We keep road banks, dykes and forest edges clear, and much of that ground is too steep for a driver to sit on.
We want a radio-controlled tracked carrier with a forestry flail head, worked by one person standing clear of it.

1. Power: a 55 kW diesel. Volume: 80 machines a year.
2. Cost: about €65,000 each ex works, with as little paid-for tooling as possible.
3. Cut: at least 1.3 m wide, in brush and in saplings with stems up to 80 mm. Tall stems must be bent away before they are cut. Cutting height below 30 mm, with a second setting above 45 mm for stony ground.
4. The head must run closed in front near roads and open in standing growth, changed from the handset.
5. Slopes: work up, down and across banks of 55°.
6. Travel: at least 5 km/h. Mean ground pressure: at most 40 kPa.
7. Clearance: pass over 200 mm stumps between the tracks, and carry the raised head 200 mm clear of the ground.
8. Transport: our trailers have a bed of 4.2 by 2.1 m and take 4,000 kg. Height with the head down: at most 1.4 m, for work under branches.
9. Endurance: five hours on one filling at 60 % mean engine load, from -10 to +40 °C, in dust and chaff. The air intakes must be cleared without stopping work.
10. Control: it must answer our 434 MHz handsets at 120 m. A lost signal must stop it. The stop function is to reach PL d of ISO 13849, and a stop button on the machine must be within reach without standing beside the tracks.
11. The head must come off in the field with hand tools.

---

**What a 55° bank asks of the tracks**

The slope sets more than any other line of the brief. I budget 2,640 kg for the carrier and 815 kg for the head, 3,455 kg or 33.9 kN in all. Straight up a 55° bank the tracks must pull 33.9 × sin 55° = 27.8 kN. Each travel drive is rated at 2.8 kNm, and the chain's pins run at a radius of 172 mm on the sprocket, so two drives pull 2 × 2.8 / 0.1723 = 32.5 kN. That leaves 17 % for rolling resistance.

Rubber tracks would be cheaper and quieter, but a bank this steep needs a grip of tan 55° = 1.43, which only cleats biting into soil can give. I take a bought steel chain of 101.6 mm pitch with my own bolted shoes. About 1.65 m of track lies flat. With 250 mm shoes the pressure would be 33.9 / (2 × 1.65 × 0.25) = 41 kPa, too much; 300 mm gives 34 kPa.

The drive is a bought unit: a 46/21 cm³ motor, a 37:1 planetary gearbox, main bearings and a spring brake. In the fast range it turns at 86 rpm. The 21-tooth sprocket moves 10.5 links a turn, so the machine runs at 10.5 × 0.1016 × 86 / 60 = 1.53 m/s, or 5.5 km/h. In the slow range 2.8 kNm needs only about 103 bar before losses. The travel loops are therefore limited to 155 bar, for the gearbox's 4.2 kNm peak, as the pump's 300 bar would give 8.1 kNm.

In reverse both runs of chain pull on the idler, so its spring is caged at twice one chain's pull. Eight coils of 30 mm bar, 150 mm across, give 0.58 kN/mm; 56 mm of preload makes 32.5 kN. A grease cylinder ahead of the spring sets the chain without changing that preload.

**Getting everything between the tracks**

Engine and pumps in line are about 1.5 m long. Set crosswise they would not fit the 735 mm between the tub walls, and set above the tracks they would raise the centre of gravity. So they lie lengthwise, the engine behind and the pumps ahead, with a 59-litre tank on each side of the pumps: oil left, fuel right. The coolers stand at the tail, where their weight works against the head. At 60 % load the engine burns about 33 × 0.23 / 0.84 = 9 litres an hour, so one filling should last over six hours.

The fan draws through woven mesh and open slots in the engine hood and blows aft through oil cooler and radiator. It reverses to throw chaff off the mesh. What gets past collects in front of the cores and leaves through a door below, held by two wing screws. Cold case oil bypasses the cooler through a 2 bar valve.

The tub, outriggers and track frames are S355 plate, laser cut, folded and welded. Cast frames or pressed hoods would need patterns and dies that 80 machines can't repay, and the 4,000 kg limit leaves room for plain plate. The hammers are the exception: 1,600 a year carry a forging die.

**The rotor, and what it takes from the engine**

Twenty swinging hammers at 75 mm pitch cut 1,498 mm. They stand in four stars of five, a quarter turn apart, so their forces and couples cancel. A 45 cm³ piston motor turns at 2,440 rpm and drives the rotor at 2,196 rpm through a five-rib belt on 180 and 200 mm pulleys. The edges run on 457 mm, at about 53 m/s. A motor on the rotor's end would save the belt, but it would stand 268 mm outside the side plate, among the stumps. Inside the plate, above and behind the rotor, it is sheltered, and the belt case reaches only 935 mm from the middle.

The motor's steady 170 Nm becomes 170 × 200 / 180 = 189 Nm at the rotor, or 43 kW. Its pump then takes 45 cm³ × 25 MPa / 2π = 179 Nm of the engine's 210, before its own losses. Less than 30 Nm is left for fan, services and tracks, so the machine must creep in heavy growth.

The rotor runs in two spherical roller bearings of 60 mm bore. The one at the pulley locates it; the other floats, so heat can't pinch them. Skids and a rear roller carry the head, and a second set of bolt holes lowers both by 30 mm. Shell liner, counter bars and skid soles are wear steel.

A hinged flap closes the front. At some 60 kg it needs about 100 Nm, and its ram gives 420. A raised bar ahead of the rotor bends saplings over. If the tracks push with a grip of 0.8, 27 kN lands on it. On a 1.48 m span with free ends, the 80 × 40 × 8 mm tube with its rounded corners would see about 390 MPa, above S355's yield. The welded arms should bring that to about 290 MPa, or 335 at 4,000 kg, which must be worked out again for the ballasted machine and tested.

**Lifting and coupling the head**

Two boxed arms swing on 40 mm pins. Two 60 mm rams pull with their rod sides: 2 × 21.2 cm² × 180 bar = 76 kN. Their lever is shortest with the head right down, 199 mm, which gives 15 kNm. The head and arms need about 10.

The head's hooks slide into two V-notches, which line up four M20 bolts; five screw couplings carry its oil. The rotor's hoses have 19 mm bore, for 6.5 m/s at 110 l/min. They are sleeved, and a guide on the arm keeps them off the track.

**Stopping it**

Two force-guided relays in series feed pumps and valves. Stop button and receiver each have two contacts, one for each relay. When either relay drops, the pumps centre, the brakes close and the engine stops. The button is on the tail, behind the tracks.

**Building and servicing it**

The chassis is welded first. Then come lift frame, running gear, tanks, the engine with its pumps, coolers, electrics, hoses and tracks. The head is built apart and coupled on, and the hoods go on last. The front hood tips up over battery, valves and fillers; the engine lid lifts off.

**Against the brief**

Tail ballast, higher tub, higher sprockets, front chains and a higher-hung head, all called for below, are not in the model yet, and all five hold up its release.

- Power: met, 55 kW.
- Cost: not costed; the parts list must be priced against the €65,000 before release. Flat plate, few tools, and bought drives, chain and engine serve it.
- Cut width: met, 1,498 mm against 1,300. The tracks span 1,800 mm, so their outer edges run on uncut growth and passes must overlap.
- 80 mm stems: to be tested. Bending tall stems: to be tested, as the margins in the bar and at its braces' bolts are thin.
- Cutting height: met on hard ground, 21 mm against 30 and at least 51 against 45. Missed at the low setting on soil: with the cleats sunk by 30 mm the head tips onto its heels, and the hammers rise 30 × 420 / 708 = 18 mm, to 39. The higher tub wins back 6 mm; for the rest the head must hang about 10 mm higher on its arms.
- Closed or open front: missed when shut. The ram moves the flap between both, but shut, its lip hangs about 80 mm above the ground. Overlapping chains along the lip must close this gap, about 110 mm at the high cut, down to the ground. From the lip's screws they need about 265 mm, yet the hammers pass about 210 mm from there, so how to hang them out of the rotor's reach has to be worked out. How well the front then stops stones is to be tested.
- 55° slopes: missed as an all-round rating. The pull suffices before ballast, but nose down I estimate the machine at its tipping limit, and sooner with the head raised. Ballast low at the tail, clear of the chaff door, must move the centre of gravity back, its mass to be worked out after weighing and the climb to be tested with it, as it eats into the spare pull. Short of the limit a slope sensor on the controller board brings the tracks gently to a halt and blocks lifting, but leaves the way back and lowering the head free; its angle is to be set after the weighing. Across the slope its centre of gravity must lie below 900 / tan 55° = 630 mm, to be measured. Up and down the limit is 825 / tan 55° = 578 mm, midway along the flat track: any higher, and ballast that saves the descent tips the climb, so weight must come down or the tracks grow longer. The engine's maker must confirm its lubrication at 55° each way. Grip is to be tested.
- Speed and ground pressure: met, 5.5 km/h against 5 and 34 kPa against 40. The pressure must be checked again with the ballast, as 4,000 kg would give 39.6 kPa.
- Stumps: missed. The tub clears 224 mm, but the travel motors, just inside the tracks, only 154 mm, and on soil the cleats sink in by up to 30 mm. The tub must sit 10 mm higher, and sprockets and motors 80 mm higher, for 204 mm with the cleats sunk. The sprockets also move further back, behind an added roller that keeps the flat track's length; that costs a longer chain.
- Raised head: met, about 260 mm at the skids' heels, or 234 mm with the skids in their lower holes; sunk cleats leave 204 of that, against 200.
- Trailer: met on the bed of 4.2 by 2.1 m. Length is 3.47 m with the flap open and at most 3.8 m as it swings; width is 1.86 m.
- Height: met against 1.4 m, 1.20 m over the lamp, or 1.21 m with the tub raised. At the high cut the head tips up, and its bar stands at about 1.26 m.
- Mass: met before ballast, at 3,510 kg of 4,000. The head's pieces add up to about 870 kg, 55 over its budget, which is counted in. Tail ballast, added rollers and longer chains come on top: the trailer leaves 490 kg for them. They must stay well below that, since at 4,000 kg a 55° bank takes 32.1 of the tracks' 32.5 kN and leaves next to nothing for rolling resistance.
- Endurance, temperature and dust: to be tested. So is clearing the intakes with the reversing fan.
- Radio: the receiver is rated for 150 m; range and the stop on a lost signal are to be tested. Whether it understands the buyer's handsets must be asked, and PL d calculated for the whole stop chain and validated.
- Stop button: met, on the tail about 350 mm behind the tracks; the sprockets' move must keep it behind them.
- Head removal: met, with four bolts and five couplings.

design.py (build123d, millimetres) builds the pieces and their assembly, and ends with product, the parts list, where each made piece names the folder of its shop programs. Its other words: bodies: what moves as one, the first standing still; joins: how the copies of a body hold; joints: a tree, each at 0 in the pose drawn; stops: copies that meet at the end of a range; loops: pins that close a linkage; couples: gears, screws, belts and cables; rolls: how it runs on the floor; springs: their two ends; order: each copy with the way it comes from, and how far; show: about six seconds of the product at work; along: threaded on before the wire is fixed; yearly: how many are made in a year; spec: the ratings, loads, sizes and flows of such a product; drives: what moves each axis; tools: tool points with their payload; harnesses: wires and cables with their ends, holds and runs, cut to length. Part 1 of 7:

FILE: design.py
"""Radio-controlled tracked tool carrier of 55 kW with a forestry flail head. x to the rear, z up, the left side toward -y."""
import functools
import itertools
import math

from build123d import *


def polar(centre, radius, degrees):
    return centre[0] + radius * math.cos(math.radians(degrees)), centre[1] + radius * math.sin(math.radians(degrees))


def ring(pcd, count, first=0, centre=(0, 0)):
    return [polar(centre, pcd / 2, first + 360 * k / count) for k in range(count)]


def grid(xs, ys):
    return [(x, y) for y in ys for x in xs]


def slanted(points, origin, degrees):
    return [polar(polar(origin, along, degrees), across, degrees + 90) for along, across in points]


# Stock plate, and the inner radius that each is folded to
T1, T2, T3, T5, T6, T8, T10, T13, T16, T19, T25 = 1.52, 1.9, 3.04, 4.76, 6.35, 7.94, 9.53, 12.7, 15.88, 19.05, 25.4
FOLD_R = {T1: 2, T2: 2, T3: 4, T5: 9, T6: 15, T8: 18, T10: 22, T13: 40}
EDGE_BREAK = (0.3, 0.5)  # every metal blank is brushed on both faces while flat, which rounds its cut edges so far; they are drawn square
SIDES = (-1, 1)
CLEAR = {3: 3.4, 4: 4.5, 5: 5.5, 6: 6.6, 8: 9, 10: 11, 12: 13.5, 16: 17.5, 20: 22}
COARSE = {4: 0.7, 5: 0.8, 6: 1, 8: 1.25, 10: 1.5, 12: 1.75, 16: 2, 20: 2.5, 24: 3}
HEXAGON = {6: (10, 4), 8: (13, 5.3), 10: (16, 6.4), 12: (18, 7.5), 16: (24, 10), 20: (30, 12.5)}  # across flats, head
NUT, LOCKNUT = {6: 5.2, 8: 6.8, 12: 10.8, 16: 14.8, 20: 18}, {6: 7, 8: 9.2, 16: 19.6, 20: 24}  # heights
SUNK_HEAD = 26.9  # ISO 10642 M12
WELD_NUT = {6: (18.5, 7), 8: (22.5, 10), 10: (26.5, 13), 12: (30.5, 15)}  # ISO 21670: flange, height

# Tracks
TRACK_Y, PITCH, LINKS, TEETH = 750, 101.6, 44, 21  # hunting teeth: every second gap takes a bush
LINK_R, CHAIN_BUSH_D, PIN_Z = 24, 28, 62
SHOE_W, SHOE_L, SHOE_T, GROUSER_H, SHOE_BOLTS = 300, 94, T8, 32, grid([-8], (-31, 31))
SHOE_NOTCH = (72, 118, 16, 20)  # from and to, its flank and its root radius: the middle cleat spans the chain, where the bending peaks
SPROCKET_R = PITCH / 2 / math.sin(2 * math.pi / TEETH)
SPROCKET, SPROCKET_TIP_R = (845, PIN_Z + SPROCKET_R), 183
ROLLER_D, ROLLER_FLANGE_D, IDLER_D, HUB_L = 100, 130, 250, 126
IDLER_Z, IDLER_W, IDLER_DISH = PIN_Z + LINK_R + IDLER_D / 2, 92, (50, 108, 14)  # dish: radii and depth
ROLLERS = [(-545 + 230 * k, PIN_Z + LINK_R + ROLLER_D / 2) for k in range(6)]
TOP_ROLLERS = [(-305, 517), (514, 507)]
AXLE_D, BUSH_D, BUSH_L, COLLAR_L, OIL_ROOM_D, AXLE_THREAD_L = 40, 54, 23, 19.6, 72, 38
BUSH_CLIP, CLIP_LAND = (57, 2), 5  # groove of DIN 472 54, which holds a bush against the collar's thrust; the hub behind the ring
SEAL_SEAT, SEAL_W, SEAL_COLLAR_D = (61.6, 62.2, 10), 7, 72  # for half a 45 x 58 metal face seal: retaining lip, root and angle of the ramp; depth
OIL_WAY, OIL_PLUG = (6.8, 5), (8, 10)  # long and cross hole; thread and depth
BUSH_END = COLLAR_L / 2 + 0.2 + BUSH_L
BORE_END = BUSH_END + BUSH_CLIP[1] + CLIP_LAND
SEAL_END = BORE_END + 2 * SEAL_W + 0.5
RUN, SLIP, TIGHT, WELD_GAP = 0.08, 0.03, 0.08, 0.2  # running and sliding play off the shaft, interference of a bush, gap round a raw tube at a weld

# Track frames
FRAME_IN, FRAME_TOP, BRACKET_IN, YOKE_IN = 98.5, 283, 87.3, 65
FRAME_OUT = FRAME_IN + T13
FRAME_SIDE = [(-885, 100), (770, 100), (720, FRAME_TOP), (-600, FRAME_TOP), (-680, 303), (-858, 308, 20), (-885, 280, 20)]
GUARD_Z = (68, 58)  # the guards' lower edge clears the shoes by 30 ahead of the first roller and by 20 between the rollers
ROCK_GUARD = [(-656, GUARD_Z[0] + 4, 4), (-545, GUARD_Z[1], 200), (715, GUARD_Z[1], 60), (790, 85), (790, 168), (-656, 168)]
IDLER_GUARD = [(-882, GUARD_Z[0], 28), (-660, GUARD_Z[0], 12), (-660, 172), (-882, 172)]
GUARD_BOLTS, SPROCKET_ROOM = grid((-811, -755, -699), [150]), 190
FRONT_BRACKET = [(-560, FRAME_TOP), (-335, FRAME_TOP), (-352, 385, 60), (-275, 494), (-329, 547), (-478, 435, 80)]
REAR_BRACKET = [(580, FRAME_TOP), (700, FRAME_TOP), (775, 385), (536, 538), (479, 492), (490, 430, 60)]
ACCESS, ACCESS_SPAN, LASHING_EYES, BRACKET_EYE = (-222, 243), 130, [(-578, 262), (530, 212)], (650, 410)
ACCESS_SCREWS = [(ACCESS[0] + s * ACCESS_SPAN / 2, ACCESS[1]) for s in SIDES]
RIB_AT, RIB = (-578, 212), (38, 14, 540)
# The caged spring holds 33 kN, twice the chain's rated pull, and 48 kN at its stop. The grease cylinder in front of it sets the chain, and leaves that preload as it is.
# It is hot-coiled, ground at both ends and preset, and bears 760 MPa of shear at the stop.
SPRING_Z, SPRING_D, SPRING_WIRE, SPRING_COILS, SPRING_L, SPRING_FREE, RECOIL = 270, 150, 30, 8, 360, 416, 25
YOKE_H, YOKE_L, YOKE_PLAY, GUIDE, GUIDE_X, SPRING_GUIDE = 70, 150, 1.5, (25, 12, 270), -750, (80, 8)
YOKE_PAD = (-32, YOKE_L - 10, 56, 38)  # front, rear, height, and the hole round the axle bolt's head
SPRING_X, SPRING_ROOM, NUT_ROOM, TENSION_ROD, CAGE_SCREWS = -95, 160, 48, 475, grid((-80, 80), [232])  # the spring stands up into the outrigger
ADJUSTER_Z, ADJUSTER, ADJUSTER_SCREWS = 240, (60, 45, 300, 12), grid((-46, 46), [0])  # barrel, rod, length of the barrel, flange; 20 back to close the chain, 70 on for wear
HUB_D, DRIVE_PILOT, DRIVE_FACE, DRIVE_END = 220, 165, T19 - FRAME_IN, -230
SPROCKET_BOLTS, SPROCKET_JACKS, DRIVE_BOLTS = ring(250, 16), ring(270, 4, 11.25), ring(196, 8, 22.5)
DRIVE_PORTS = {"a": (-32, 50, 26), "b": (32, 50, 26), "brake": (-8, 68, 12), "speed": (8, 68, 12), "left drain": (-62, 30, 14), "right drain": (62, 30, 14)}  # the rear drain is plugged

# Tub
TUB_Y, FLOOR_Z, DECK_Z, SILL_Z, TAIL_X, DECK_Y = 380, 230, 600, 695, 1020, 532
TUB_IN, FLOOR_TOP = TUB_Y - T13, FLOOR_Z + T13
BOX_X, BOX_Y, BOX_TOP, BOX_BOTTOM = (-245, 385), 850, 472, 235
NOSE = [(-852, SILL_Z, 14), (-936, 560, 50), (-765, FLOOR_Z - 6, 50)]
TUB_WALL = [*NOSE, (934, FLOOR_Z - 6, 50), (TAIL_X, 372), (TAIL_X, DECK_Z - T6), (BOX_X[0], DECK_Z - T6), (BOX_X[0], SILL_Z)]
TUB_FLOOR = [(-858, 672), (-928, 560), (-761, FLOOR_Z), (930, FLOOR_Z), (1018, 382)]
NOSE_CHEEK = [*NOSE[:2], (-855, 400), (-660, 400), (-660, SILL_Z)]
RAM_HOSE_HOLE, WALL_SLOT, TOOL_HOSE_HOLE = (-607, 662), ((-625, 485), (-625, 565)), (100, 365)
HOSE_Y, HOSE_Z, COUPLING_X, COUPLING_Z = 552, (340, 410, 275), -1000, (500, 575, 440)  # lines a and b, and the drain on the left
UNION, SMALL_UNION = (36, 2, 46), (30, 1.5, 41)  # thread, pitch and hexagon: ISO 8434-1 size 25S for the rotor's lines, and the other bulkheads
HOSE_HOLES = (56, 56, 40)  # the hoses pass with their ends crimped on
FLOOR_CLAMP, DECK_CLAMP, CLAMP_H = (560, {170: 22, 205: 22, 240: 10, 260: 10, 284: 15}), (560, {355: 15, 378: 15, 408: 27, 438: 18, 470: 27}), 36  # x, and y and diameter of each hose
TWIN_CLAMP = (290, {445: 14, 470: 6.8})  # on the right deck
HOOP_X, HOOP_Y, HOOP_TOP, HOOP_D, HOOP_WALL, HOOP_R, TIE = -108, 480, 1085, 60.3, 6, 125, (20, 40)
TIE_Y, TIE_BOLTS_Z, HOOP_SCREW_Z = HOOP_Y - HOOP_D / 2 - 0.35, (748, 845, 942), 688
HOOP_CROWN, CAP_L, LAMP_Y, LAMP_LEAD_Y = HOOP_TOP + HOOP_D / 2, 680, -200, -90
FIREWALL_X = HOOP_X + 32  # its rear face

# Front hood
HOOD_Y, HOOD_SLOPE, HOOD_PEAK, HOOD_CHAMFER, HOOD_R = 388, 12.7, (-195, 1070), 42, 20
HOOD_PIVOT, HOOD_OPEN = (-838, 680), 57
HOOD_FACE = [(-859, 700), (-730, 907)]  # foot and brow of the raked front
HOOD_NOTCH = [(-591, 703), (-497, 860), (-286, 860)]
HOOD_CREASE, HOOD_FLARE, VISOR_X = (-215, 990), 22, -815
HOOD_WING = [(-246, 728), (-176, 733), (-196, 985)]
GILLS = [((-764 + 27 * k, 750), (-704 + 31 * k, 832 + 8 * k)) for k in range(4)]
STRUT_FOOT, STRUT_TOP, STRUT_PIN, STRUT_SHUT = (-700, 680), (-620, 895), 12, 225  # on the right
STRUT_Y = TUB_IN - STRUT_PIN / 2
LEDGE_Z, LATCH_X, LATCH_L = 700, -203, 128
BUFFER_AT, BUFFER = (-224, 414), 25  # the shut hood stands on two rubber buffers
HOOD_SLOTS, HOOD_PLUG = (-715, -470), (137, -300, 25)  # the plug: down the roof from its peak, across, and its hole

# Engine hood
COWL_Y, COWL_SLOPE, COWL_TOP, COWL_FRONT, COWL_SEAM = 500, 3.6, 1098, -36, 304  # top: at x = 0
COWL_SECTION = [(COWL_Y, -400), (COWL_Y, -118), (472, -40), (390, 0), (0, 0)]  # y and height below the top
COWL_REAR = (1094, 1122, 1112)  # x where each fold ends
COWL_HEM = [(COWL_FRONT, 812), (799, 660), (884, 672)]
LID_HEM = [(COWL_SEAM + 4, 896), (1060, 988)]
WINDOW = [(344, 871, 6), (348, 778, 6), (812, 699, 8), (906, 938, 8)]
SCREEN = [(322, 880, 4), (322, 756, 4), (826, 672, 4), (884, 780), (936, 954, 4)]
MESH = (0.8, 1.6, 2.8)
SCREEN_SCREWS, COWL_SCREWS = [(333, 822), (579, 724), (868, 785), (912, 913)], [(-16, 847), (862, 684), (935, 814)]
AIR_INLET, TAILPIPE, LID_LATCH = (62, 885), (216, 879), (811, 1003)
PAWL_L, PAWL_TOE = 66, 10
ROOF_SCREWS, LID_PEGS, AERIAL, HANDLE = grid((-16, 288), (40, 330)), grid([324], (-200, 200)), (50, -310), (815, 340)
SKIRT = [(COWL_FRONT, DECK_Z), (798, DECK_Z), (832, 660), (800, 668), (316, 752), (316, 900), (272, 900), (272, 790), (4, 815), (4, 880), (COWL_FRONT, 880)]
SKIRT_VENTS = [((x, 648), (x, 703 - x / 10)) for x in range(10, 331, 20)]

# Cooler housing
COOLER_Y, COOLER_Z = 480, 385
COOLER_BACK = [(1172, 1122), (1366, 1110), (1428, 1050), (1352, 412), (1298, COOLER_Z + 2)]
LOUVRES = [((1066 + 20 * k, 710 - 7 * k), (1156 + 20 * k, 832 - 7 * k)) for k in range(11)]
BACK_SCREWS, SIDE_SCREW = [(1337, 470), (1366, 720), (1396, 970)], (990, 652)
STOP_Y = 280  # the stop button is at the tail, 360 behind the tracks
CORE_X, CORE_Y, CORE_SIZE, FAN_Z, FAN_D = 1246, 207, (100, 410, 660), 720, 520
SHROUD_X, BRIDGE_X, CORE_FOOT, CORE_LIP, HEADER_Y = 1118, 1063, COOLER_Z + T6 + 5, 70, 60  # the fan blows into a plenum 78 deep
SHROUD_DEPTH, SPACER_TUBE = CORE_X - CORE_LIP - SHROUD_X, (16, 3)
CORE_BOSSES, CORE_REAR, COOLER_IN = grid((-165, 165), (34, 626)), CORE_X + CORE_SIZE[0] / 2, COOLER_Y - T5
PACK_MOUNTS, EAR_X, EAR_H, PACK_MOUNT = grid((-441, 441), (480, 940)), 1140, 70, (30, 44, 10)  # the pack hangs on four rubber mounts: hole, flange and its height
BAFFLE_GAP, BAFFLE_SEAL, BAFFLE_LEAD = 6, 12, (438, 630)  # room round the baffle, the sponge that closes it, and the stop cable's hole
CHAFF_X, CHAFF_SLOT, CHAFF_DOOR, DOOR_SCREW_Y = 1151, (34, 350), (90, 20, 930), 441  # two slots under the plenum; width, rim and length of their door
CHAFF_SLOTS, DOOR_SCREWS = grid([CHAFF_X], (-195, 195)), grid([CHAFF_X], (-DOOR_SCREW_Y, DOOR_SCREW_Y))
BRIDGE_BOLTS, FAN_MOTOR_BOLTS, BOTTLE_BOLTS = grid((-325, 325), (-100, 100)), grid((-36, 36), (-36, 36)), grid((320, 380), [856])
BRIDGE, BRIDGE_W, GUARD_SLOT = (500, SHROUD_X - 2 * T5 - BRIDGE_X, 55, 40), 560, 10  # span, height, foot and splay

BELL_X, CRANK_Z, MOUNT_Z, MOUNT_H, FOOT_T = 250, 470, 400, 45, 15
MOUNTS, PUMP_MOUNT = grid((450, 700), (-285, 285)), (-545, 0)
BELL_BOLTS, FLYWHEEL_BOLTS = ring(381, 12, 15), ring(295.3, 8)  # SAE 4 housing, SAE 10 flywheel
BELL_PILOT, BELL_SPIGOT, FLYWHEEL_X = 361.95, 361.9, 53.8  # SAE J617 size 4 register, and the face of an SAE J620 size 10 flywheel behind it
SAE_B, SAE_BB_SHAFT = (101.6, 146), (46, 33)  # SAE J744: pilot and bolt distance; length of the shaft and of its spline
HOLD_DOWNS = grid((-54, 54), (-38, 38))  # under the flange: they hold a plate on the mill
PUMP_X, PUMP_FLANGE, PUMP_PLATE_D = BELL_X - T19, 18, 408
TANK, TANK_X, TANK_Y, FILLER_X, NECK, SPIGOT = (740, 226, 380), -319, 250, -640, (60, 4, 100), (38, 8.5, 18)  # 59 litres
TANK_TOP, TANK_BOLTS, TANK_RETURN = FLOOR_TOP + TANK[2], grid((-392, 392), (-80, 80)), (35, 340)
SPIGOT_THREAD, DRAIN_THREAD, SENDER_THREAD = (26, 1.5), (16, 1.5), (20, 1.5)  # ISO 9974-1 ports
PICKUP, PICKUP_AT, PICKUP_PROUD, COCK_RISE, BAFFLE_X = (42, 4, 290), (0, 40), 26, 42, -140
CASE_RETURN, TANK_DRAIN, DRAIN_PAD = (-20, 265), (300, 0), 44  # cold case oil goes straight into the tank, below the oil
RETURN_PIPE, RETURN_R, RETURN_REACH, RETURN_DROP = (28, 3), 56, 112, 260
HATCH_X, HATCH, HATCH_HOLE, HATCH_GASKET, SENDER_Y = 272, (150, 170), (104, 124), 2, 40
HATCH_SCREWS = [p for p in grid((-63, 0, 63), (-73, 0, 73)) if any(p)]
TRAY_Z, TRAY_X, TRAY_BOLTS = 645, (-745, -130), grid((-715, -155), (-352, 352))
VALVE_AT, BATTERY_AT, BATTERY, ISOLATOR_AT = (-540, 0), (-400, 240), (315, 175, 190), (-168, 270)
VALVE_BOLTS, STRAP_BOLTS, ISOLATOR_BOLTS = grid((-10, 90), (-75, 75)), grid((-181, 181), [0]), ring(80, 2, 90)
CHARGE_AT, CHARGE_BOLTS, CHARGE_LINES = (-690, -94), ring(116, 2, 90), ring(38, 2, 90)
LEAD_ARM, LEAD_ARM_AT, LEAD_CLAMPS_X, LEAD_SEATS = (190, 70), (235, 750), (-50, 95), {-16: 10.7, 16: 10.7}  # its clamps hold the starter's lead and the earth
HULL_EARTH, FUSE_H, STUD_H = (310, 575), 26, 14
RECEIVER_AT, FUSES_AT, SEPARATOR_AT, FILTER_AT = (70, 960), (130, 812), (410, 805), (-350, 960)
CLEANER_AT, CLEANER, STAND_X, STAND_W = (270, 402, 950), (156, 400), (400, 850), 84  # under the lid, with room behind it to draw the element
STAND_TOP = CLEANER_AT[2] - CLEANER[0] / 2 - 12
SILENCER, SHIELD_GAP, SHIELD_SCREWS = (140, 560, -370), 18, grid([30], (80, 280, 480))  # diameter, length and left end
CLEANER_BOLTS, SILENCER_BOLTS, COAX_HOLE = grid((460, 600), (388, 432)), grid([290], (-70, 70)), (-230, 1000)
UNIT_BOLTS, FILTER_BOLTS, SEPARATOR_BOLTS = ring(180, 2, 0, RECEIVER_AT) + ring(130, 2, 90, FUSES_AT), ring(60, 2, 0, FILTER_AT), ring(60, 2, 0, SEPARATOR_AT)

# Control box
CASE_AT, CASE, GASKET, GASKET_FITTED = (-385, -292), (280, 144, 215), 6, 4
DISPLAY, KEY_SWITCH, DASH_Z = (-432, 806), (-313, 808), 752
DISPLAY_BODY, BEZEL = (76, 38, 24), (4, 5)  # the bezel's rim and height
PANEL_PLAY, DASH_PLAY = 0.6, 2  # round the display: the panel's window locates it, and that of the welded-on dash plate stays clear
DISPLAY_CLIP, CLIP_BARB = (16, 1.5), (0.8, 6)  # width and thickness of its two spring arms; height and lead-in of the barbs that catch behind the panel
CASE_SCREWS, CASE_LID_SCREWS = grid((-128, 128), [0]), grid((-162, 162), [20])
BOARD, BOARD_HOLES, BOARD_LIFT = (210, 120, 1.6), grid((-99, 0, 99), (-54, 0, 54)), 8
GLANDS, GLAND_BORES = grid(range(-112, 113, 32), [150]) + grid((-32, 96), [116]), (10.2, 6.8)  # for the valve cable and for the others
SOCKETS = {  # on the board, in the order of the glands: place, nets and housing, of which no two are alike
    "Valves": ((-80, 15), ("VALVES", "LIFT_UP", "LIFT_DOWN", "FLOAT", "FLAP_OPEN", "FLAP_SHUT", "+5V", "GND", "PRESSURE", "SPEED", "FAN_BACK", "BRAKES"), "Mini-Fit"),
    "Stop": ((-54, 15), ("IGN", "LOOP", "LOOP_B", "GND"), "Micro-Fit row"),
    "Engine": ((-36, 15), ("PUMPS", "GND", "CAN_H", "CAN_L"), "Micro-Fit"),
    "Receiver": ((-16, 15), ("IGN", "GND", "LOOP", "LOOP_B", "CAN_H", "CAN_L", "LOOP_OK", "LOOP_B_OK"), "Micro-Fit"),
    "Supply": ((16, 15), ("GND", "GND", "BAT", "BAT"), "Mini-Fit"),
    "Tool pump": ((42, 20), ("TOOL_FWD", "TOOL_REV", "PUMPS", "PUMPS"), "VH"),
    "Track pumps": ((66, 15), ("LEFT_FWD", "LEFT_REV", "RIGHT_FWD", "PUMPS", "PUMPS", "RIGHT_REV"), "Mini-Fit"),
    "Lamp": ((90, 15), ("LAMP", "IGN"), "VH"),
    "Fuel sender": ((-24, 0), ("FUEL_LEVEL", "GND"), "Micro-Fit"),
    "Oil sender": ((86, -10), ("OIL_LEVEL", "OIL_HEAT", "GND"), "Micro-Fit row"),
    "Key": ((68, -6), ("KEY", "IGN"), "Mini-Fit"),
    "Display": ((-47, -6), ("CAN_H", "CAN_L", "IGN", "GND"), "XH"),
}

# Lift
LIFT_PIVOT, LIFT_HORN, LIFT_BASE, LIFT_Y, LIFT_RANGE = (-520, 330), (-740, 500), (-262, 655), 440, (-15, 20)
FORK_W, FORK_PLAY, PIN_D, PIN_PROUD, GROOVE, PIVOT_BORE = 74, 3.95, 25, 15, (7, 4), AXLE_D + 0.15
PIVOT_SHIM, ROD_EYE = 3, 42  # washers to suit fill the room beside each boss, and the rods' eyes float 3 each way in their forks
NIPPLE, GREASE_WAY, BASE_OUTLET = (8, 1, 8), (7, 4), 50  # DIN 71412 thread, pitch and depth; long and cross hole; the cross hole's depth in a base pin
KEEPER, KEEPER_SPAN = (60, 25), 36
BRACKET_FACE = LIFT_Y + FORK_W / 2 + FORK_PLAY + T19
TOOL_X, TOOL_Z, TOOL_BOLTS = -1174, (215, 550), grid((-200, 200), (255, 490))  # the coupling face
LIFT_BRACKET = [(BOX_X[0], 265), (BOX_X[0], DECK_Z), (-185, DECK_Z), (-185, LEDGE_Z), (-305, LEDGE_Z), (-325, 460, 80), (-580, 385, 50), (-580, 265, 50)]
LIFT_ARM = [(-520, 275), (TOOL_X + T16, 250), (TOOL_X + T16, 450), (-860, 465, 100), (-762, 533), (-714, 530), (-485, 372)]
BEAM, LIFT_BOSS, LIFT_BUSH = (100, 100, 8, 16), (76, FORK_W + 1), (48, FORK_W / 2)  # square tube: sides, wall, corner
ARM_TOP = [(TOOL_X + T16, 442), (-800, 455), polar(LIFT_PIVOT, LIFT_BOSS[0] / 2 + T8, 75)]  # these two close each pair of arms to a box
ARM_BOTTOM = [(TOOL_X + T16, 265), polar(LIFT_PIVOT, LIFT_BOSS[0] / 2, 230)]
HOOK_NOTCH = (T13 + 1, 22, 30)  # width at its foot, lead-in on each side and height
HOSE_GUIDE, HOSE_GUIDE_AT = (16, 101, 200, 40), (-650, 345)  # rod, reach, height and bend
FLAP_CLAMP, FLAP_SEATS = ((-700, 380), 22), {-10: 13, 10: 13}  # on the right arm: place and lean; offset and diameter of each flap hose
LIFT_RAM, FLAP_RAM = (72, 30, 275, 352, 80), (60, 25, 370, 392, 48)  # barrel, rod, their lengths, width of the base eye

# Head
HEAD_OUT = 783
HEAD_IN = HEAD_OUT - T16
ROTOR, BELT_SPAN, BELT_RISE = (-1648, 250), 401.4, 28.4  # the hammers pass 21 above the skids' soles
COVER_AT, COVER_SPAN, COVER_RISE, COVER_R, COVER_IN = (-1648, 233), 407, 30.5, 155, 924
MOTOR, COVER_BOLTS = polar(ROTOR, BELT_SPAN, BELT_RISE), slanted(grid((76, 260), (-48, 48)), COVER_AT, COVER_RISE)
COVER_VENTS = slanted(grid(range(350, 486, 45), range(-70, 71, 20)), COVER_AT, COVER_RISE)
COVER_PLUG, PLUG_HOLE = (-1685, 220), 20  # over the hole for a tachometer's beam
COVER_POSTS, POST_D, COVER_SEAT = slanted(grid([170], (-42, 42)), ROTOR, BELT_RISE), 40, COVER_IN - T13
ROOF_Z, RAIL_Z, HIGH_CUT = 514, 560, (0, -30)  # a second set of holes lowers skids and roller, for a cut of 51
BAR_W, BAR_BOLTS, LINER_W, GUARD_RING = 40, grid([0], range(-650, 651, 260)), 1516, (245, 6, 88)
HEAD_SIDE = [(-2037, 209, 80), (-2013, 300, 80), (-1834, 512, 30), (-1775, 512), (-1775, RAIL_Z, 6), (-1400, RAIL_Z, 20), (-1215, 330, 40), (-1234, 200), (-1234, 11), (-1945, 11, 60), (-2028, 88, 60)]
HEAD_SHELL = [(-1775, ROOF_Z), (-1520, ROOF_Z), (-1382, 360), (-1382, 210)]
HEAD_BEAM, CHEEK_Y = (HEAD_SHELL[2][0] + BEAM[0] / 2, 275), 300
DOUBLER, DOUBLER_BOLT = [(-1850, 370, 4), (-1742, 370, 4), (-1556, 480, 4), (-1762, 480, 8)], (-1712, 415)
SKID_SOLE, SOLE_W = [(-2040, 205), (-2036, 75), (-1955, 0), (-1228, 0)], 60
SKID_TOP = [(-1228, 76), (-1765, 76, 40), (-1830, 118, 30), (-1935, 112, 80), (-2012, 205)]
SKID_BOLTS = [(-2000, 116), (-1828, 96), (-1797, 64), (-1525, 56), (-1254, 56)]
GAUGE_ROLLER, GAUGE_TUBE, GAUGE_HUB_L = (-1318, 101.5), (203, 8, 1500), 56
GAUGE_BEARING, GAUGE_SEAL, GAUGE_SEAT, GAUGE_END = (40, 80, 28), (50, 80, 8), 40, HEAD_IN - 4  # the bearing's seat is so deep
ROLLER_BRACKET, BRACKET_BOLTS = [(-1570, 78, 4), (-1245, 78, 10), (-1238, 215, 15), (-1292, 244, 10)], [(-1462, 118), (-1265, 192)]
ROTOR_TUBE, DISC_Y, DISC_T, STUB_D, JOURNAL_D, SHOULDER_Y = (219, 20, 1520), (628, 702), 20, 72, 60.02, 736  # the journal is 60 m5
BEARING, HOUSING_D, HOUSING_FLANGE, HOUSING_BOLTS, ROTOR_SLOT = (60, 110, 28), 140, 14, ring(180, 5, 90), 64
FLANGE_R, HOUSING_FACE, HOUSING_JACKS, ROTOR_SEAL = 108, HEAD_OUT + HOUSING_FLANGE, ring(180, 2, 36), (70, 90, 10)
INNER_SEAL, INNER_SEAL_Y, SEAL_LAND, LABYRINTH = (70, 110, 10), 720, 20, (HOUSING_D + 2, 36)  # the labyrinth ring's bore and length
SEAL_HUB, NIPPLE_TURN, NIPPLE_R, RIM_NOTCH = (112, 22), 198, 51, (-19, 10, 22)  # the notch in the belt cover, for the grease gun: middle and width in degrees, height
BORE_CLIP, SHAFT_CLIP, BEARING_FLOAT, PLUG_WELD = (114, 4), (57, 3), 3, 12  # grooves of DIN 472 110 and DIN 471 60 heavy; room at the idle end
HAMMERS, HAMMER_W, HAMMER_EYE, HAMMER_PIN_R, HAMMER_BORE = 20, 75, 40, 145, 30
HAMMER_BOLT, HAMMER_WASHER = (20, 105, 74), (21, 37, 3)  # diameter, length and plain shank
HAMMER_ANGLES = [144 * k - 90 * (k // 5) for k in range(HAMMERS)]  # four stars of five, a quarter turn apart: their forces and couples cancel
HAMMER_BLADE = [(-33, 82, 1.5), (-8, 40, 6), (24, 40, 6), (24, 64, 10), (8, 78, 10)]  # the edge runs on 457
HAMMER_SWING = (-109.5, 99.5)  # until the edge meets the tube, or the blade's back meets the lugs
PULLEY_Y, PULLEY_W, PULLEYS, BELT_RIBS, RIB_PITCH = 808, 101, (200, 180), 5, 19  # datum diameters, ISO 4183 SPB grooves
VEE_ANGLES = [38 if datum > 190 else 34 for datum in PULLEYS]  # ISO 4183
ROTOR_SEAT, MOTOR_SEAT = (50, 80, 14, 9), (32, 60, 10, 8)  # diameter, length, DIN 6885 key
MOTOR_PLATE_BOLTS, MOTOR_SLIDE = slanted(grid((-108, -18), (-113, 113)), MOTOR, BELT_RISE), (-40, 25)  # back to fit the belt, on to tighten it
MOTOR_PLATE, JACK_LUG = (140, 20, 153), (30, 26, 195)  # the plate's radius, and its centre and flat behind the motor; width, height and distance of the lugs
PLATE_WASHER = (13, 35, 5)  # DIN 6340, which bridges the slot
JACK_AXIS, JACK_L, JACK_SPREAD = 11, 100, 120
MOTOR_BOLTS, MOTOR_L, MOTOR_PORT_X, STAY_BOLTS = ring(SAE_B[1], 2, BELT_RISE + 90, MOTOR), 268, 60, grid((-20, 36), [64])

# Flap and push frame
FLAP_HINGE, FLAP_TUBE, FLAP_BOSS_L, FLAP_W, FLAP_SHUT = (-1815, 482), (48.3, 5), 60, 1524, 130
FLAP_BACK, FLAP_KNEE, FLAP_TIP, FLAP_BEND = FLAP_TUBE[0] / 2 + T6, 293, 115, 122
FLAP_SHIM, FLAP_PLAY = 3, 2.5  # a thrust washer at each end; the end play takes up the scatter of the sawn beam and tube
FLAP_BUSH, FLAP_END, FLAP_RIBS_Y = (32, 40), HEAD_IN - FLAP_SHIM - FLAP_PLAY / 2, (-755, -380, 380, 755)
FLAP_LEVER, FLAP_BASE = polar((0, 0), 130, 36), (-1260, 620)
FLAP_EYE = (FLAP_HINGE[0] + FLAP_LEVER[0], FLAP_HINGE[1] + FLAP_LEVER[1])
FLAP_BEAM = (50, 60, 4, 8)
LIP, LIP_SCREWS = (175, 10), grid(range(-720, 721, 180), [0])
PUSH_TUBE, PUSH_BAR, BRACE_TUBE = (50, 50, 8, 12), (80, 40, 8, 12), (30, 50, 4, 5)  # hot-finished; they bear the tracks' full push, at the bar's middle or at one end
CRUSH_SLEEVE = (21.3, 2.3)  # round each bolt inside the tubes
PUSH_SHIM = 2  # room on both sides of each foot, filled with washers to suit
PUSH_Y, POST_FOOT, POST_TOP, BRACE_FOOT, BRACE_TOP = HEAD_IN - PUSH_SHIM - PUSH_TUBE[1] / 2, (-1699, 536), 960, (-1510, 536), (-1652, 980)
BAR_SOLE, ARM_L, ARM_RISE = (-1995, 1155), 330, 38  # the arms are mitred under the bar
PUSH_GUSSET = [(-1780, 1022, 6), (-1640, 1024, 20), (-1626, 954, 20), (-1656, 886, 8), (-1734, 882, 8), (-1740, 918, 20), (-1812, 974, 6)]

SIDE, CROSS = Plane.XZ, Plane.YZ
UP, DOWN, FORE, AFT, LEFT, RIGHT = (0, 0, 1), (0, 0, -1), (-1, 0, 0), (1, 0, 0), (0, -1, 0), (0, 1, 0)


# ---------------------------------------------------------------- features


def outline(points, mode=Mode.ADD):
    """A polygon in the open sketch; a third number rounds that corner."""
    if sum(a[0] * b[1] - b[0] * a[1] for a, b in zip(points, [*points[1:], points[0]])) < 0:
        points = points[::-1]
    face = Face(Wire.make_polygon([p[:2] for p in points]))
    for x, y, radius in (p for p in points if len(p) == 3):
        face = face.fillet_2d(radius, [face.vertices().sort_by_distance((x, y, 0))[0]])
    add(face, mode=mode)


def discs(points, d, mode=Mode.ADD):
    with Locations(*points):
        Circle(d / 2, mode=mode)


def holes(points, d):
    discs(points, d, Mode.SUBTRACT)


def heading(a, b):
    return math.degrees(math.atan2(b[1] - a[1], b[0] - a[0]))


def halfway(a, b):
    return (a[0] + b[0]) / 2, (a[1] + b[1]) / 2


def slot(a, b, width, mode=Mode.SUBTRACT):
    with Locations(halfway(a, b)):
        SlotCenterToCenter(math.dist(a, b), width, rotation=heading(a, b), mode=mode)


def windows(points, width, height, radius=0):
    with Locations(*points):
        RectangleRounded(width, height, radius, mode=Mode.SUBTRACT) if radius else Rectangle(width, height, mode=Mode.SUBTRACT)


def boss(start, way, length, d, mode=Mode.ADD):
    add(Solid.make_cylinder(d / 2, length, Plane(start, z_dir=way)), mode=mode)


def bore(start, way, length, d):
    boss(start, way, length, d, Mode.SUBTRACT)


def block(x0, x1, y0, y1, z0, z1, edge=0, mode=Mode.ADD):
    box = Solid.make_box(abs(x1 - x0), abs(y1 - y0), abs(z1 - z0), Plane((min(x0, x1), min(y0, y1), min(z0, z1))))
    add(box.chamfer(edge, None, box.edges()) if edge else box, mode=mode)


def tap(threads):
    """Tapped holes of a bought unit: (mouth, way in, depth, diameter)."""
    add([Solid.make_cylinder(d / 2, depth, Plane(mouth, z_dir=way)) for mouth, way, depth, d in threads], mode=Mode.SUBTRACT)


def nipples(ports):
    """Hose fittings and sockets of a bought unit: name: (mouth, way out, length, diameter)."""
    add([Solid.make_cylinder(d / 2, length, Plane(mouth, z_dir=-Vector(way))) for mouth, way, length, d in ports.values()])


def sleeve(inner, outer, z0, z1, edge=0.5):
    """Half the section of a ring, its four edges broken."""
    a, b = inner / 2, outer / 2
    return [(a + edge, z0), (b - edge, z0), (b, z0 + edge), (b, z1 - edge), (b - edge, z1), (a + edge, z1), (a, z1 - edge), (a, z0 + edge)]


def both_ends(half):
    """An outline and its mirror image about the first axis."""
    return [*half, *[(r, -z, *corner) for r, z, *corner in half[::-1]]]


def shifted(points, by):
    return [(x + by[0], y + by[1]) for x, y in points]


def xyz(point, y):
    return point[0], y, point[1]


def around(points):
    return list(zip(points, [*points[1:], points[0]]))


def folded(facets, thickness, inward, radius=None):
    """Sheet folded along the edges that its facets share. The facets are one face of it with sharp corners; the metal lies toward inward from the first."""
    radius = radius or FOLD_R[thickness]
    facets = [[Vector(p) for p in facet] for facet in facets]
    normal = lambda facet: sum((a.cross(b) for a, b in around(facet)), Vector()).normalized()
    if normal(facets[0]).dot(Vector(inward)) > 0:
        facets[0].reverse()
    folds, reached = [], [0]
    for i in reached:
        for j in (j for j in range(len(facets)) if j not in reached):
            for (a, b), (c, d) in itertools.product(around(facets[i]), around(facets[j])):
                along = (b - a).normalized()
                near, far = sorted((p - a).dot(along) for p in (c, d))
                if max((p - a).cross(along).length for p in (c, d)) < 1e-4 and min(far, (b - a).length) - max(near, 0) > 1:
                    if (d - c).dot(along) > 0:
                        facets[j].reverse()
                    folds.append((i, j, a, along))
                    reached.append(j)
                    break
    normals, bends, solids = [normal(facet) for facet in facets], [], []
    for i, j, a, along in folds:
        ways, angle = {i: normals[i].cross(along), j: along.cross(normals[j])}, normals[i].get_angle(normals[j])
        reach = radius + thickness if ways[j].dot(normals[i]) < 0 else -radius
        setback = abs(reach) * math.tan(math.radians(angle / 2))
        for k, way in ways.items():
            kept = []
            for p, q in around(facets[k]):
                u, v = (p - a).dot(way) - setback, (q - a).dot(way) - setback
                kept += [p] * (u >= 0) + ([p + (q - p) * (u / (u - v))] if u * v < 0 else [])
            facets[k] = kept
        bends.append((i, a, along, ways, angle, reach, setback))
    for i, a, along, ways, angle, reach, setback in bends:
        spans = [[(p - a).dot(along) for p in facets[k] if abs((p - a).dot(way) - setback) < 1e-4] for k, way in ways.items()]
        p, q = (a + ways[i] * setback + along * s for s in (max(map(min, spans)), min(map(max, spans))))
        edge = Face(Wire.make_polygon([p, q, q - normals[i] * thickness, p - normals[i] * thickness]))
        solids.append(Solid.revolve(edge, angle, Axis(p - normals[i] * reach, along * reach)))
    solids += [Solid.extrude(Face(Wire.make_polygon(facet)), n * -thickness) for facet, n in zip(facets, normals)]
    add(solids[0].fuse(*solids[1:], tol=1e-4))


def strip(line, width):
    """The facets of a plate of one width that follows a line in the side view."""
    return [[xyz(a, -width / 2), xyz(b, -width / 2), xyz(b, width / 2), xyz(a, width / 2)] for a, b in zip(line, line[1:])]


def hat(span, height, foot, splay=0):
    """The line of a bridge with a foot at each end."""
    half = [(span / 2, height), (span / 2 + splay, 0), (span / 2 + splay + foot, 0)]
    return [*[(-x, z) for x, z in half[::-1]], *half]


def at(point, way=UP):
    """The place whose z points along way; if that lies level, its y points up."""
    across = Vector(UP).cross(Vector(way))
    return Plane(point, across if across.length > 1e-6 else AFT, way).location


def beside(point, y, side):
    """A place in the side view, y from the middle on that side, looking outward."""
    return at(xyz(point, side * y), (0, side, 0))


def aimed(a, b, y=0):
    """The place at a whose z points toward b in the side view."""
    return Location(xyz(a, y), (0, 90 - heading(a, b), 0))


def turned(side, x=0, y=0, z=0):
    """A piece drawn for the right side, turned round for the left."""
    return Location((x, side * y, z), (0, 0, 90 - 90 * side))


# ---------------------------------------------------------------- places that follow from the sizes


def chain_pins(idler_x):
    """The pins from the foot of the sprocket forward and round: each link lies against the wheel that it comes to."""
    wheels = [((idler_x, IDLER_Z), IDLER_D / 2 + LINK_R), *[(c, ROLLER_D / 2 + LINK_R) for c in TOP_ROLLERS], (SEATED[0], 0)]
    pins = [(SPROCKET[0], PIN_Z)]
    while len(pins) < LINKS - len(SEATED):
        ways = [(heading(pins[-1], c) + math.degrees(math.asin(min(1, r / math.dist(pins[-1], c)))) + 170) % 360 - 170 for c, r in wheels[:2]]
        if ways[-1] > ways[0]:
            wheels.pop(0)
        pins.append(polar(pins[-1], PITCH, max(ways)))
    return pins


def taut_idler(short=-800, long=-880):
    """Where the idler stands when the last link just closes the chain."""
    for _ in range(40):
        middle = (short + long) / 2
        short, long = (short, middle) if math.dist(chain_pins(middle)[-1], SEATED[0]) > PITCH else (middle, long)
    return middle


SEATED = [polar(SPROCKET, SPROCKET_R, -90 + 720 / TEETH * k) for k in (4, 3, 2, 1)]
IDLER = (taut_idler(), IDLER_Z)
CHAIN = chain_pins(IDLER[0]) + SEATED
LINK_SEATS = [Location(xyz(halfway(a, b), 0), (0, -heading(a, b), 0)) for a, b in around(CHAIN)]
YOKE_X = IDLER[0] + YOKE_L
SEAT_X, PUSHER_X = SPRING_X + SPRING_L + T19, SPRING_X - T25
COWL = Location((0, 0, COWL_TOP), (0, -COWL_SLOPE, 0))
CREASE = Axis(xyz(HOOD_NOTCH[-1], HOOD_Y), Vector(xyz(HOOD_CREASE, 0)) - Vector(xyz(HOOD_NOTCH[-1], 0)))
WING_NORMAL = Vector(RIGHT).rotate(Axis((0, 0, 0), CREASE.direction), HOOD_FLARE)
HOOD_FRONT = Plane(xyz(HOOD_FACE[0], 0), LEFT, xyz(polar((0, 0), 1, heading(*HOOD_FACE) + 90), 0)).location
HOOD_PLUG_SEAT = Location(xyz(polar(HOOD_PEAK, -HOOD_PLUG[0], HOOD_SLOPE), HOOD_PLUG[1]), (0, -HOOD_SLOPE, 0))
LIP_SEAT = Plane(xyz(polar((FLAP_BACK, FLAP_KNEE), FLAP_TIP - 22, FLAP_BEND), 0), RIGHT, xyz(polar((0, 0), 1, FLAP_BEND - 90), 0))
FLAP = Location(xyz(FLAP_HINGE, 0))
BELT_LINE = Location(xyz(ROTOR, 0), (0, -BELT_RISE, 0))
COVER_LINE = Location(xyz(polar(COVER_AT, COVER_SPAN / 2, COVER_RISE), -HEAD_OUT), (0, -COVER_RISE, 0))
BAR_SEATS = [Location(xyz(polar(a, along, heading(a, b)), 0), (0, -heading(a, b), 0)) for a, b, along in zip(HEAD_SHELL, HEAD_SHELL[1:], (30, 45))]  # on the outside of the shell
HAMMER_SEATS = [Location(xyz(ROTOR, (k - (HAMMERS - 1) / 2) * HAMMER_W), (0, angle, 0)) * Pos(0, 0, HAMMER_PIN_R) for k, angle in enumerate(HAMMER_ANGLES)]


def ridge(k, x, side=1, inset=0):
    """The point at x on the k-th fold of the engine hood, counted from below, inset beneath its skin."""
    a, b, c = (Vector(0, *p) for p in COWL_SECTION[k:k + 3])
    m, n = (Vector(AFT).cross(way).normalized() for way in (b - a, c - b))
    p = (COWL * Pos(b + (m + n) * (inset / (1 + m.dot(n))))).position
    return x, side * p.Y, p.Z + (x - p.X) * math.tan(math.radians(COWL_SLOPE))


def shoulder(front, rear, side, inset=0):
    """The two facets between side and roof of the engine hood, between the given x on each fold."""
    return [[ridge(j, xs[j], side, inset) for j, xs in ((k, front), (k, rear), (k + 1, rear), (k + 1, front))] for k in (0, 1)]


def saddle(front, rear, hem, inset=0):
    """The facets of a sheet that goes over the engine from side to side and ends at hem."""
    facets = [[ridge(2, xs[2], side, inset) for side, xs in ((-1, front), (-1, rear), (1, rear), (1, front))]]
    for side in SIDES:
        facets += shoulder(front, rear, side, inset)
        facets.append([ridge(0, rear[0], side, inset), ridge(0, front[0], side, inset), *[xyz(p, side * (COWL_Y - inset)) for p in hem]])
    return facets


def on_wing(point, side=1):
    """The point of the front hood's flared rear corner that lies there in the side view."""
    return xyz(point, side * (HOOD_Y - (Vector(xyz(point, HOOD_Y)) - CREASE.position).dot(WING_NORMAL) / WING_NORMAL.Y))


def latch_place(side, upright=False):
    """The pivot of a hood latch, with y along its strap."""
    out = Vector(WING_NORMAL.X, side * WING_NORMAL.Y, WING_NORMAL.Z)
    pivot = Vector(on_wing((LATCH_X, LEDGE_Z + T6 + 14 - 12 * out.Z), side)) + out * 12
    return at(pivot, (out.X, out.Y, 0) if upright else out)


def on_cooler_back(k, along, y):
    """A place on the k-th face of the cooler's back, so far from that face's upper fold."""
    slope = heading(*COOLER_BACK[k:k + 2])
    return Location(xyz(polar(COOLER_BACK[k], along, slope), y), (0, -slope, 0))


CAP_HOLE, STOP_SEAT = on_cooler_back(0, CORE_X - COOLER_BACK[0][0], CORE_Y - HEADER_Y), on_cooler_back(1, math.dist(*COOLER_BACK[1:3]) / 2, STOP_Y)


def keeper_centre(pin, d, toward):
    return polar(pin, d / 2 - GROOVE[1] + 0.2 + KEEPER[1] / 2, toward)


def keeper_screws(pin, d, toward):
    return ring(KEEPER_SPAN, 2, toward + 90, keeper_centre(pin, d, toward))


# Each pin with a keeper: centre, diameter, and the way from it to the keeper
PIVOT_PIN, BASE_PIN, HORN_PIN = (LIFT_PIVOT, AXLE_D, 0), (LIFT_BASE, PIN_D, -90), (LIFT_HORN, PIN_D, -90)
HINGE_PIN, LUG_PIN, LEVER_PIN = (FLAP_HINGE, PIN_D, -105), (FLAP_BASE, PIN_D, -90), (FLAP_EYE, PIN_D, 170)
KEEPERS = [*[(pin, y, s) for pin, y in ((PIVOT_PIN, BRACKET_FACE), (BASE_PIN, BRACKET_FACE), (HORN_PIN, LIFT_Y + FORK_W / 2), (HINGE_PIN, HEAD_OUT)) for s in SIDES],
           (LUG_PIN, FORK_W / 2, -1), (LEVER_PIN, FORK_W / 2, -1)]


# ---------------------------------------------------------------- lengths of stock, along z about their middle


def square_tube(section, length, cross_holes=()):
    width, height, wall, corner = section
    with BuildPart() as part:
        with BuildSketch():
            RectangleRounded(width, height, corner)
            RectangleRounded(width - 2 * wall, height - 2 * wall, corner - wall, mode=Mode.SUBTRACT)
        extrude(amount=length / 2, both=True)
        for z in cross_holes:
            bore((0, -height / 2, z), RIGHT, height, 16.5)
    return part.part


def round_tube(d, wall, length):
    with BuildPart() as part:
        with BuildSketch():
            Circle(d / 2)
            Circle(d / 2 - wall, mode=Mode.SUBTRACT)
        extrude(amount=length / 2, both=True)
    return part.part


def flat_bar(width, height, length):
    with BuildPart() as part:
        Box(width, height, length)
    return part.part


# ---------------------------------------------------------------- track frames


def make_frame_side():
    with BuildPart() as part:
        with BuildSketch(SIDE):
            outline(FRAME_SIDE)
            holes([SPROCKET], 2 * SPROCKET_ROOM)
            holes(ROLLERS, CLEAR[16])
            holes(GUARD_BOLTS, 12)
            holes(ACCESS_SCREWS, 8)
            windows([ACCESS], 90, 28, 12)
        extrude(amount=T13 / 2, both=True)
    return part.part


def make_frame_top():
    with BuildPart() as part:
        with BuildSketch():
            outline(both_ends([(-680, FRAME_IN), (658, FRAME_IN)]))
            windows([((PUSHER_X + SEAT_X + T25) / 2 - 2, 0)], SEAT_X + T25 - PUSHER_X + 4, SPRING_ROOM)
            windows([(SEAT_X + T25, 0)], 2 * (PUSHER_X + TENSION_ROD + RECOIL + 4 - SEAT_X - T25), NUT_ROOM, 10)
        extrude(amount=-T10)
    return part.part


def make_rock_guard():
    with BuildPart() as part:
        with BuildSketch(SIDE):
            outline(ROCK_GUARD)
            holes([SPROCKET], 2 * SPROCKET_ROOM)
            holes(ROLLERS, CLEAR[16])
        extrude(amount=T8 / 2, both=True)
    return part.part


def make_idler_guard():
    with BuildPart() as part:
        with BuildSketch(SIDE):
            outline(IDLER_GUARD)
            holes(GUARD_BOLTS, CLEAR[12])
        extrude(amount=T8 / 2, both=True)
    return part.part


def top_roller_bracket(shape, roller):
    with BuildPart() as part:
        with BuildSketch(SIDE):
            outline(shape)
            discs([roller], 78)
            holes([roller], CLEAR[16])
            holes([SPROCKET], 2 * SPROCKET_ROOM)
        extrude(amount=T13 / 2, both=True)
    return part.part


def make_front_bracket():
    return top_roller_bracket(FRONT_BRACKET, TOP_ROLLERS[0])


def make_rear_bracket():
    return top_roller_bracket(REAR_BRACKET, TOP_ROLLERS[1])


def make_drive_plate():
    with BuildPart() as part:
        with BuildSketch(SIDE):
            outline([(560, 170), (680, 170), (800, 112), (800, 350), (700, FRAME_TOP - T10), (560, FRAME_TOP - T10)])
            discs([SPROCKET], 278)
            holes([SPROCKET], DRIVE_PILOT)
            holes(shifted(DRIVE_BOLTS, SPROCKET), CLEAR[12])
        extrude(amount=T19 / 2, both=True)
    return part.part


def make_frame_rib():
    height, depth, length = RIB
    with BuildPart() as part:
        with BuildSketch(CROSS):
            outline(both_ends([(-depth / 2, length / 2), (depth / 2, length / 2 - depth)]))
        extrude(amount=height / 2, both=True)
    return part.part


def make_access_cover():
    with BuildPart() as part:
        with BuildSketch():
            SlotCenterToCenter(ACCESS_SPAN, 38)
            holes(ring(ACCESS_SPAN, 2), CLEAR[8])
        extrude(amount=T3)
    return part.part


def make_rating_plate():
    with BuildPart() as part:
        with BuildSketch():
            RectangleRounded(132, 66, 5)
        extrude(amount=T1)
    return part.part

def make_yoke_guide():
    return flat_bar(*GUIDE)


def make_spring_seat():  # open below, where the spring pack goes in
    half = [(FRAME_IN, 175), (FRAME_IN, FRAME_TOP - T10), (SPRING_ROOM / 2 - 0.5, FRAME_TOP - T10), (SPRING_ROOM / 2 - 0.5, SPRING_Z + 70, 20)]
    with BuildPart() as part:
        with BuildSketch(CROSS):
            outline([(s * y, *rest) for s in SIDES for y, *rest in half[::s]])
            slot((0, 150), (0, SPRING_Z), NUT_ROOM)
            holes(CAGE_SCREWS, CLEAR[12])
        extrude(amount=T25)
    return part.part


def spring_plate(thickness, rod_hole, screws, screw):  # its wings run under the frame's top
    y, z = FRAME_IN - YOKE_PLAY, FRAME_TOP - T10 - 0.5
    with BuildPart() as part:
        with BuildSketch(CROSS):
            outline([(-y, 210, 6), (y, 210, 6), (y, z, 8), (-y, z, 8)])
            discs([(0, SPRING_Z)], SPRING_D + 4)
            holes([(0, SPRING_Z)], rod_hole)
            holes(screws, screw)
        extrude(amount=-thickness)
    return part.part


def make_spring_pusher():
    return spring_plate(T25, 20, shifted(ADJUSTER_SCREWS, (0, ADJUSTER_Z)), 10)


def make_cage_plate():
    return spring_plate(T19, CLEAR[20], CAGE_SCREWS, 12)


def make_yoke_arm():
    with BuildPart() as part:
        with BuildSketch(SIDE):
            outline(both_ends([(-38, YOKE_H / 2, 8), (YOKE_L, YOKE_H / 2)]))
            holes([(0, 0)], CLEAR[16])
        extrude(amount=T19 / 2, both=True)
    return part.part


def make_yoke_pad():  # it slides on the frame side, and takes the idler's side load at the axle
    front, rear, height, hole = YOKE_PAD
    with BuildPart() as part:
        with BuildSketch(SIDE):
            outline(both_ends([(front, height / 2, 8), (rear, height / 2, 8)]))
            holes([(0, 0)], hole)
        extrude(amount=T13 / 2, both=True)
    return part.part


def make_yoke_back():
    half = [(FRAME_IN - YOKE_PLAY, -YOKE_H / 2), (FRAME_IN - YOKE_PLAY, YOKE_H / 2), (64, YOKE_H / 2), (45, 60)]
    with BuildPart() as part:
        with BuildSketch(CROSS):
            outline([*half, *[(-y, z) for y, z in half[::-1]]])
            holes([(0, ADJUSTER_Z - IDLER_Z)], 20)
        extrude(amount=T19)
    return part.part


def make_spring_guide():  # its end is the recoil stop
    return round_tube(*SPRING_GUIDE, SPRING_L - RECOIL)


def make_recoil_spring():
    with BuildPart() as part:
        with BuildSketch():
            Circle(SPRING_D / 2)
            Circle(SPRING_D / 2 - SPRING_WIRE, mode=Mode.SUBTRACT)
        extrude(amount=SPRING_L)
    return part.part


# ---------------------------------------------------------------- running gear


def seal_seat(mouth, way):
    """From the mouth of a face seal's seat inward: lead-in, the lip that keeps the O-ring, and the ramp that turns its squeeze into load on the lapped face."""
    lip, root, ramp = SEAL_SEAT[0] / 2, SEAL_SEAT[1] / 2, math.tan(math.radians(SEAL_SEAT[2]))
    return [(r, mouth + way * depth) for r, depth in ((lip + 0.4, 0), (lip, 0.7), (lip, 1), (root, 2), (root - (SEAL_W - 2) * ramp, SEAL_W))]


def hub_bore(end):
    """From the middle of a wheel to its end: oil chamber, bush seat, circlip groove, seal seat and the labyrinth round the seal's collar."""
    oil, bush, mouth, step = COLLAR_L / 2 - 0.8, BUSH_D / 2, SEAL_COLLAR_D / 2 + 0.5, BORE_END + SEAL_W
    root, flank = BUSH_CLIP[0] / 2, BUSH_END + BUSH_CLIP[1] + 0.15
    groove = [(bush, BUSH_END), (root, BUSH_END), (root, flank), (bush, flank)]
    return [(OIL_ROOM_D / 2, oil), (bush, oil), *groove, (bush, BORE_END - 1), (bush + 1, BORE_END), *seal_seat(step, -1)[::-1], (mouth, step), (mouth, end - 1), (mouth + 1, end)]


def make_roller():
    end, flange = HUB_L / 2, ROLLER_FLANGE_D / 2
    with BuildPart() as part:
        with BuildSketch(SIDE):
            outline(both_ends([*hub_bore(end), (flange - 2, end), (flange, end - 2), (flange, 50), (ROLLER_D / 2, 44.2)]))
        revolve(axis=Axis.Z)
    return part.part


def make_idler():
    end, tread, face = HUB_L / 2, IDLER_D / 2, IDLER_W / 2
    with BuildPart() as part:
        with BuildSketch(SIDE):
            outline(both_ends([*hub_bore(end), (45, end), (46, end - 1), (46, face), (tread - 2, face), (tread, face - 2), (tread, 18.3), (tread + 8, 15)]))
        revolve(axis=Axis.Z)
        for side in SIDES:
            with BuildSketch(Plane.XY.offset(side * face)):
                Circle(IDLER_DISH[1])
                Circle(IDLER_DISH[0], mode=Mode.SUBTRACT)
            extrude(amount=-side * IDLER_DISH[2], mode=Mode.SUBTRACT)
    return part.part


def axle(end):
    """A fixed axle: its collar takes the thrust between the bushes, and each end is tapped M16. The frames are welded round spacers of its length.
    The wheel gets its 45 ml of gear oil through the plugged way under the outer bolt."""
    r, collar, floor = (AXLE_D - RUN) / 2, BUSH_D / 2 - 0.75, end - AXLE_THREAD_L
    with BuildPart() as part:
        with BuildSketch(SIDE):
            outline(both_ends([(0, floor), (8, floor), (8, end), (r - 1, end), (r, end - 2), (r, COLLAR_L / 2), (collar, COLLAR_L / 2)]))
        revolve(axis=Axis.Z)
        bore((0, 0, floor), DOWN, OIL_PLUG[1], OIL_PLUG[0])
        bore((0, 0, floor), DOWN, floor + 4, OIL_WAY[0])
        bore((0, 0, 0), AFT, BUSH_D / 2, OIL_WAY[1])
    return part.part


def make_roller_axle():
    return axle(FRAME_IN)


def make_top_axle():
    return axle(BRACKET_IN)


def make_idler_axle():
    return axle(YOKE_IN)


def plain_ring(inner, outer, length, edge=0.5):
    with BuildPart() as part:
        with BuildSketch(SIDE):
            outline(sleeve(inner, outer, 0, length, edge))
        revolve(axis=Axis.Z)
    return part.part


def make_bush():
    """Its bore closes to size as it is pressed in."""
    return plain_ring(AXLE_D + TIGHT, BUSH_D + TIGHT, BUSH_L, 0.8)


def make_seal_collar():  # pressed on the axle, it carries the standing half of the face seal
    r, rim, mouth = (AXLE_D - RUN - 0.05) / 2, SEAL_COLLAR_D / 2, SEAL_END - SEAL_W
    with BuildPart() as part:
        with BuildSketch(SIDE):
            outline([(r, SEAL_END + 0.5), (r + 0.5, SEAL_END), *seal_seat(mouth, 1)[::-1], (rim - 0.5, mouth), (rim, mouth + 0.5), (rim, YOKE_IN - 1), (rim - 1, YOKE_IN), (r + 0.5, YOKE_IN), (r, YOKE_IN - 0.5)])
        revolve(axis=Axis.Z)
    return part.part


def make_sprocket():
    seat = CHAIN_BUSH_D / 2 + 0.4
    with BuildPart() as part:
        with BuildSketch():
            Circle(SPROCKET_TIP_R)
            with PolarLocations(SPROCKET_R + 0.3, TEETH, -90):
                root = (-seat / math.sin(math.radians(22)), 0)
                outline([(*root, seat), polar(root, 65, -22), polar(root, 65, 22)], Mode.SUBTRACT)
            holes([(0, 0)], HUB_D)
            holes(SPROCKET_BOLTS, CLEAR[12])
            holes(SPROCKET_JACKS, 8)  # for jacking screws
        extrude(amount=T25 / 2, both=True)
    return part.part
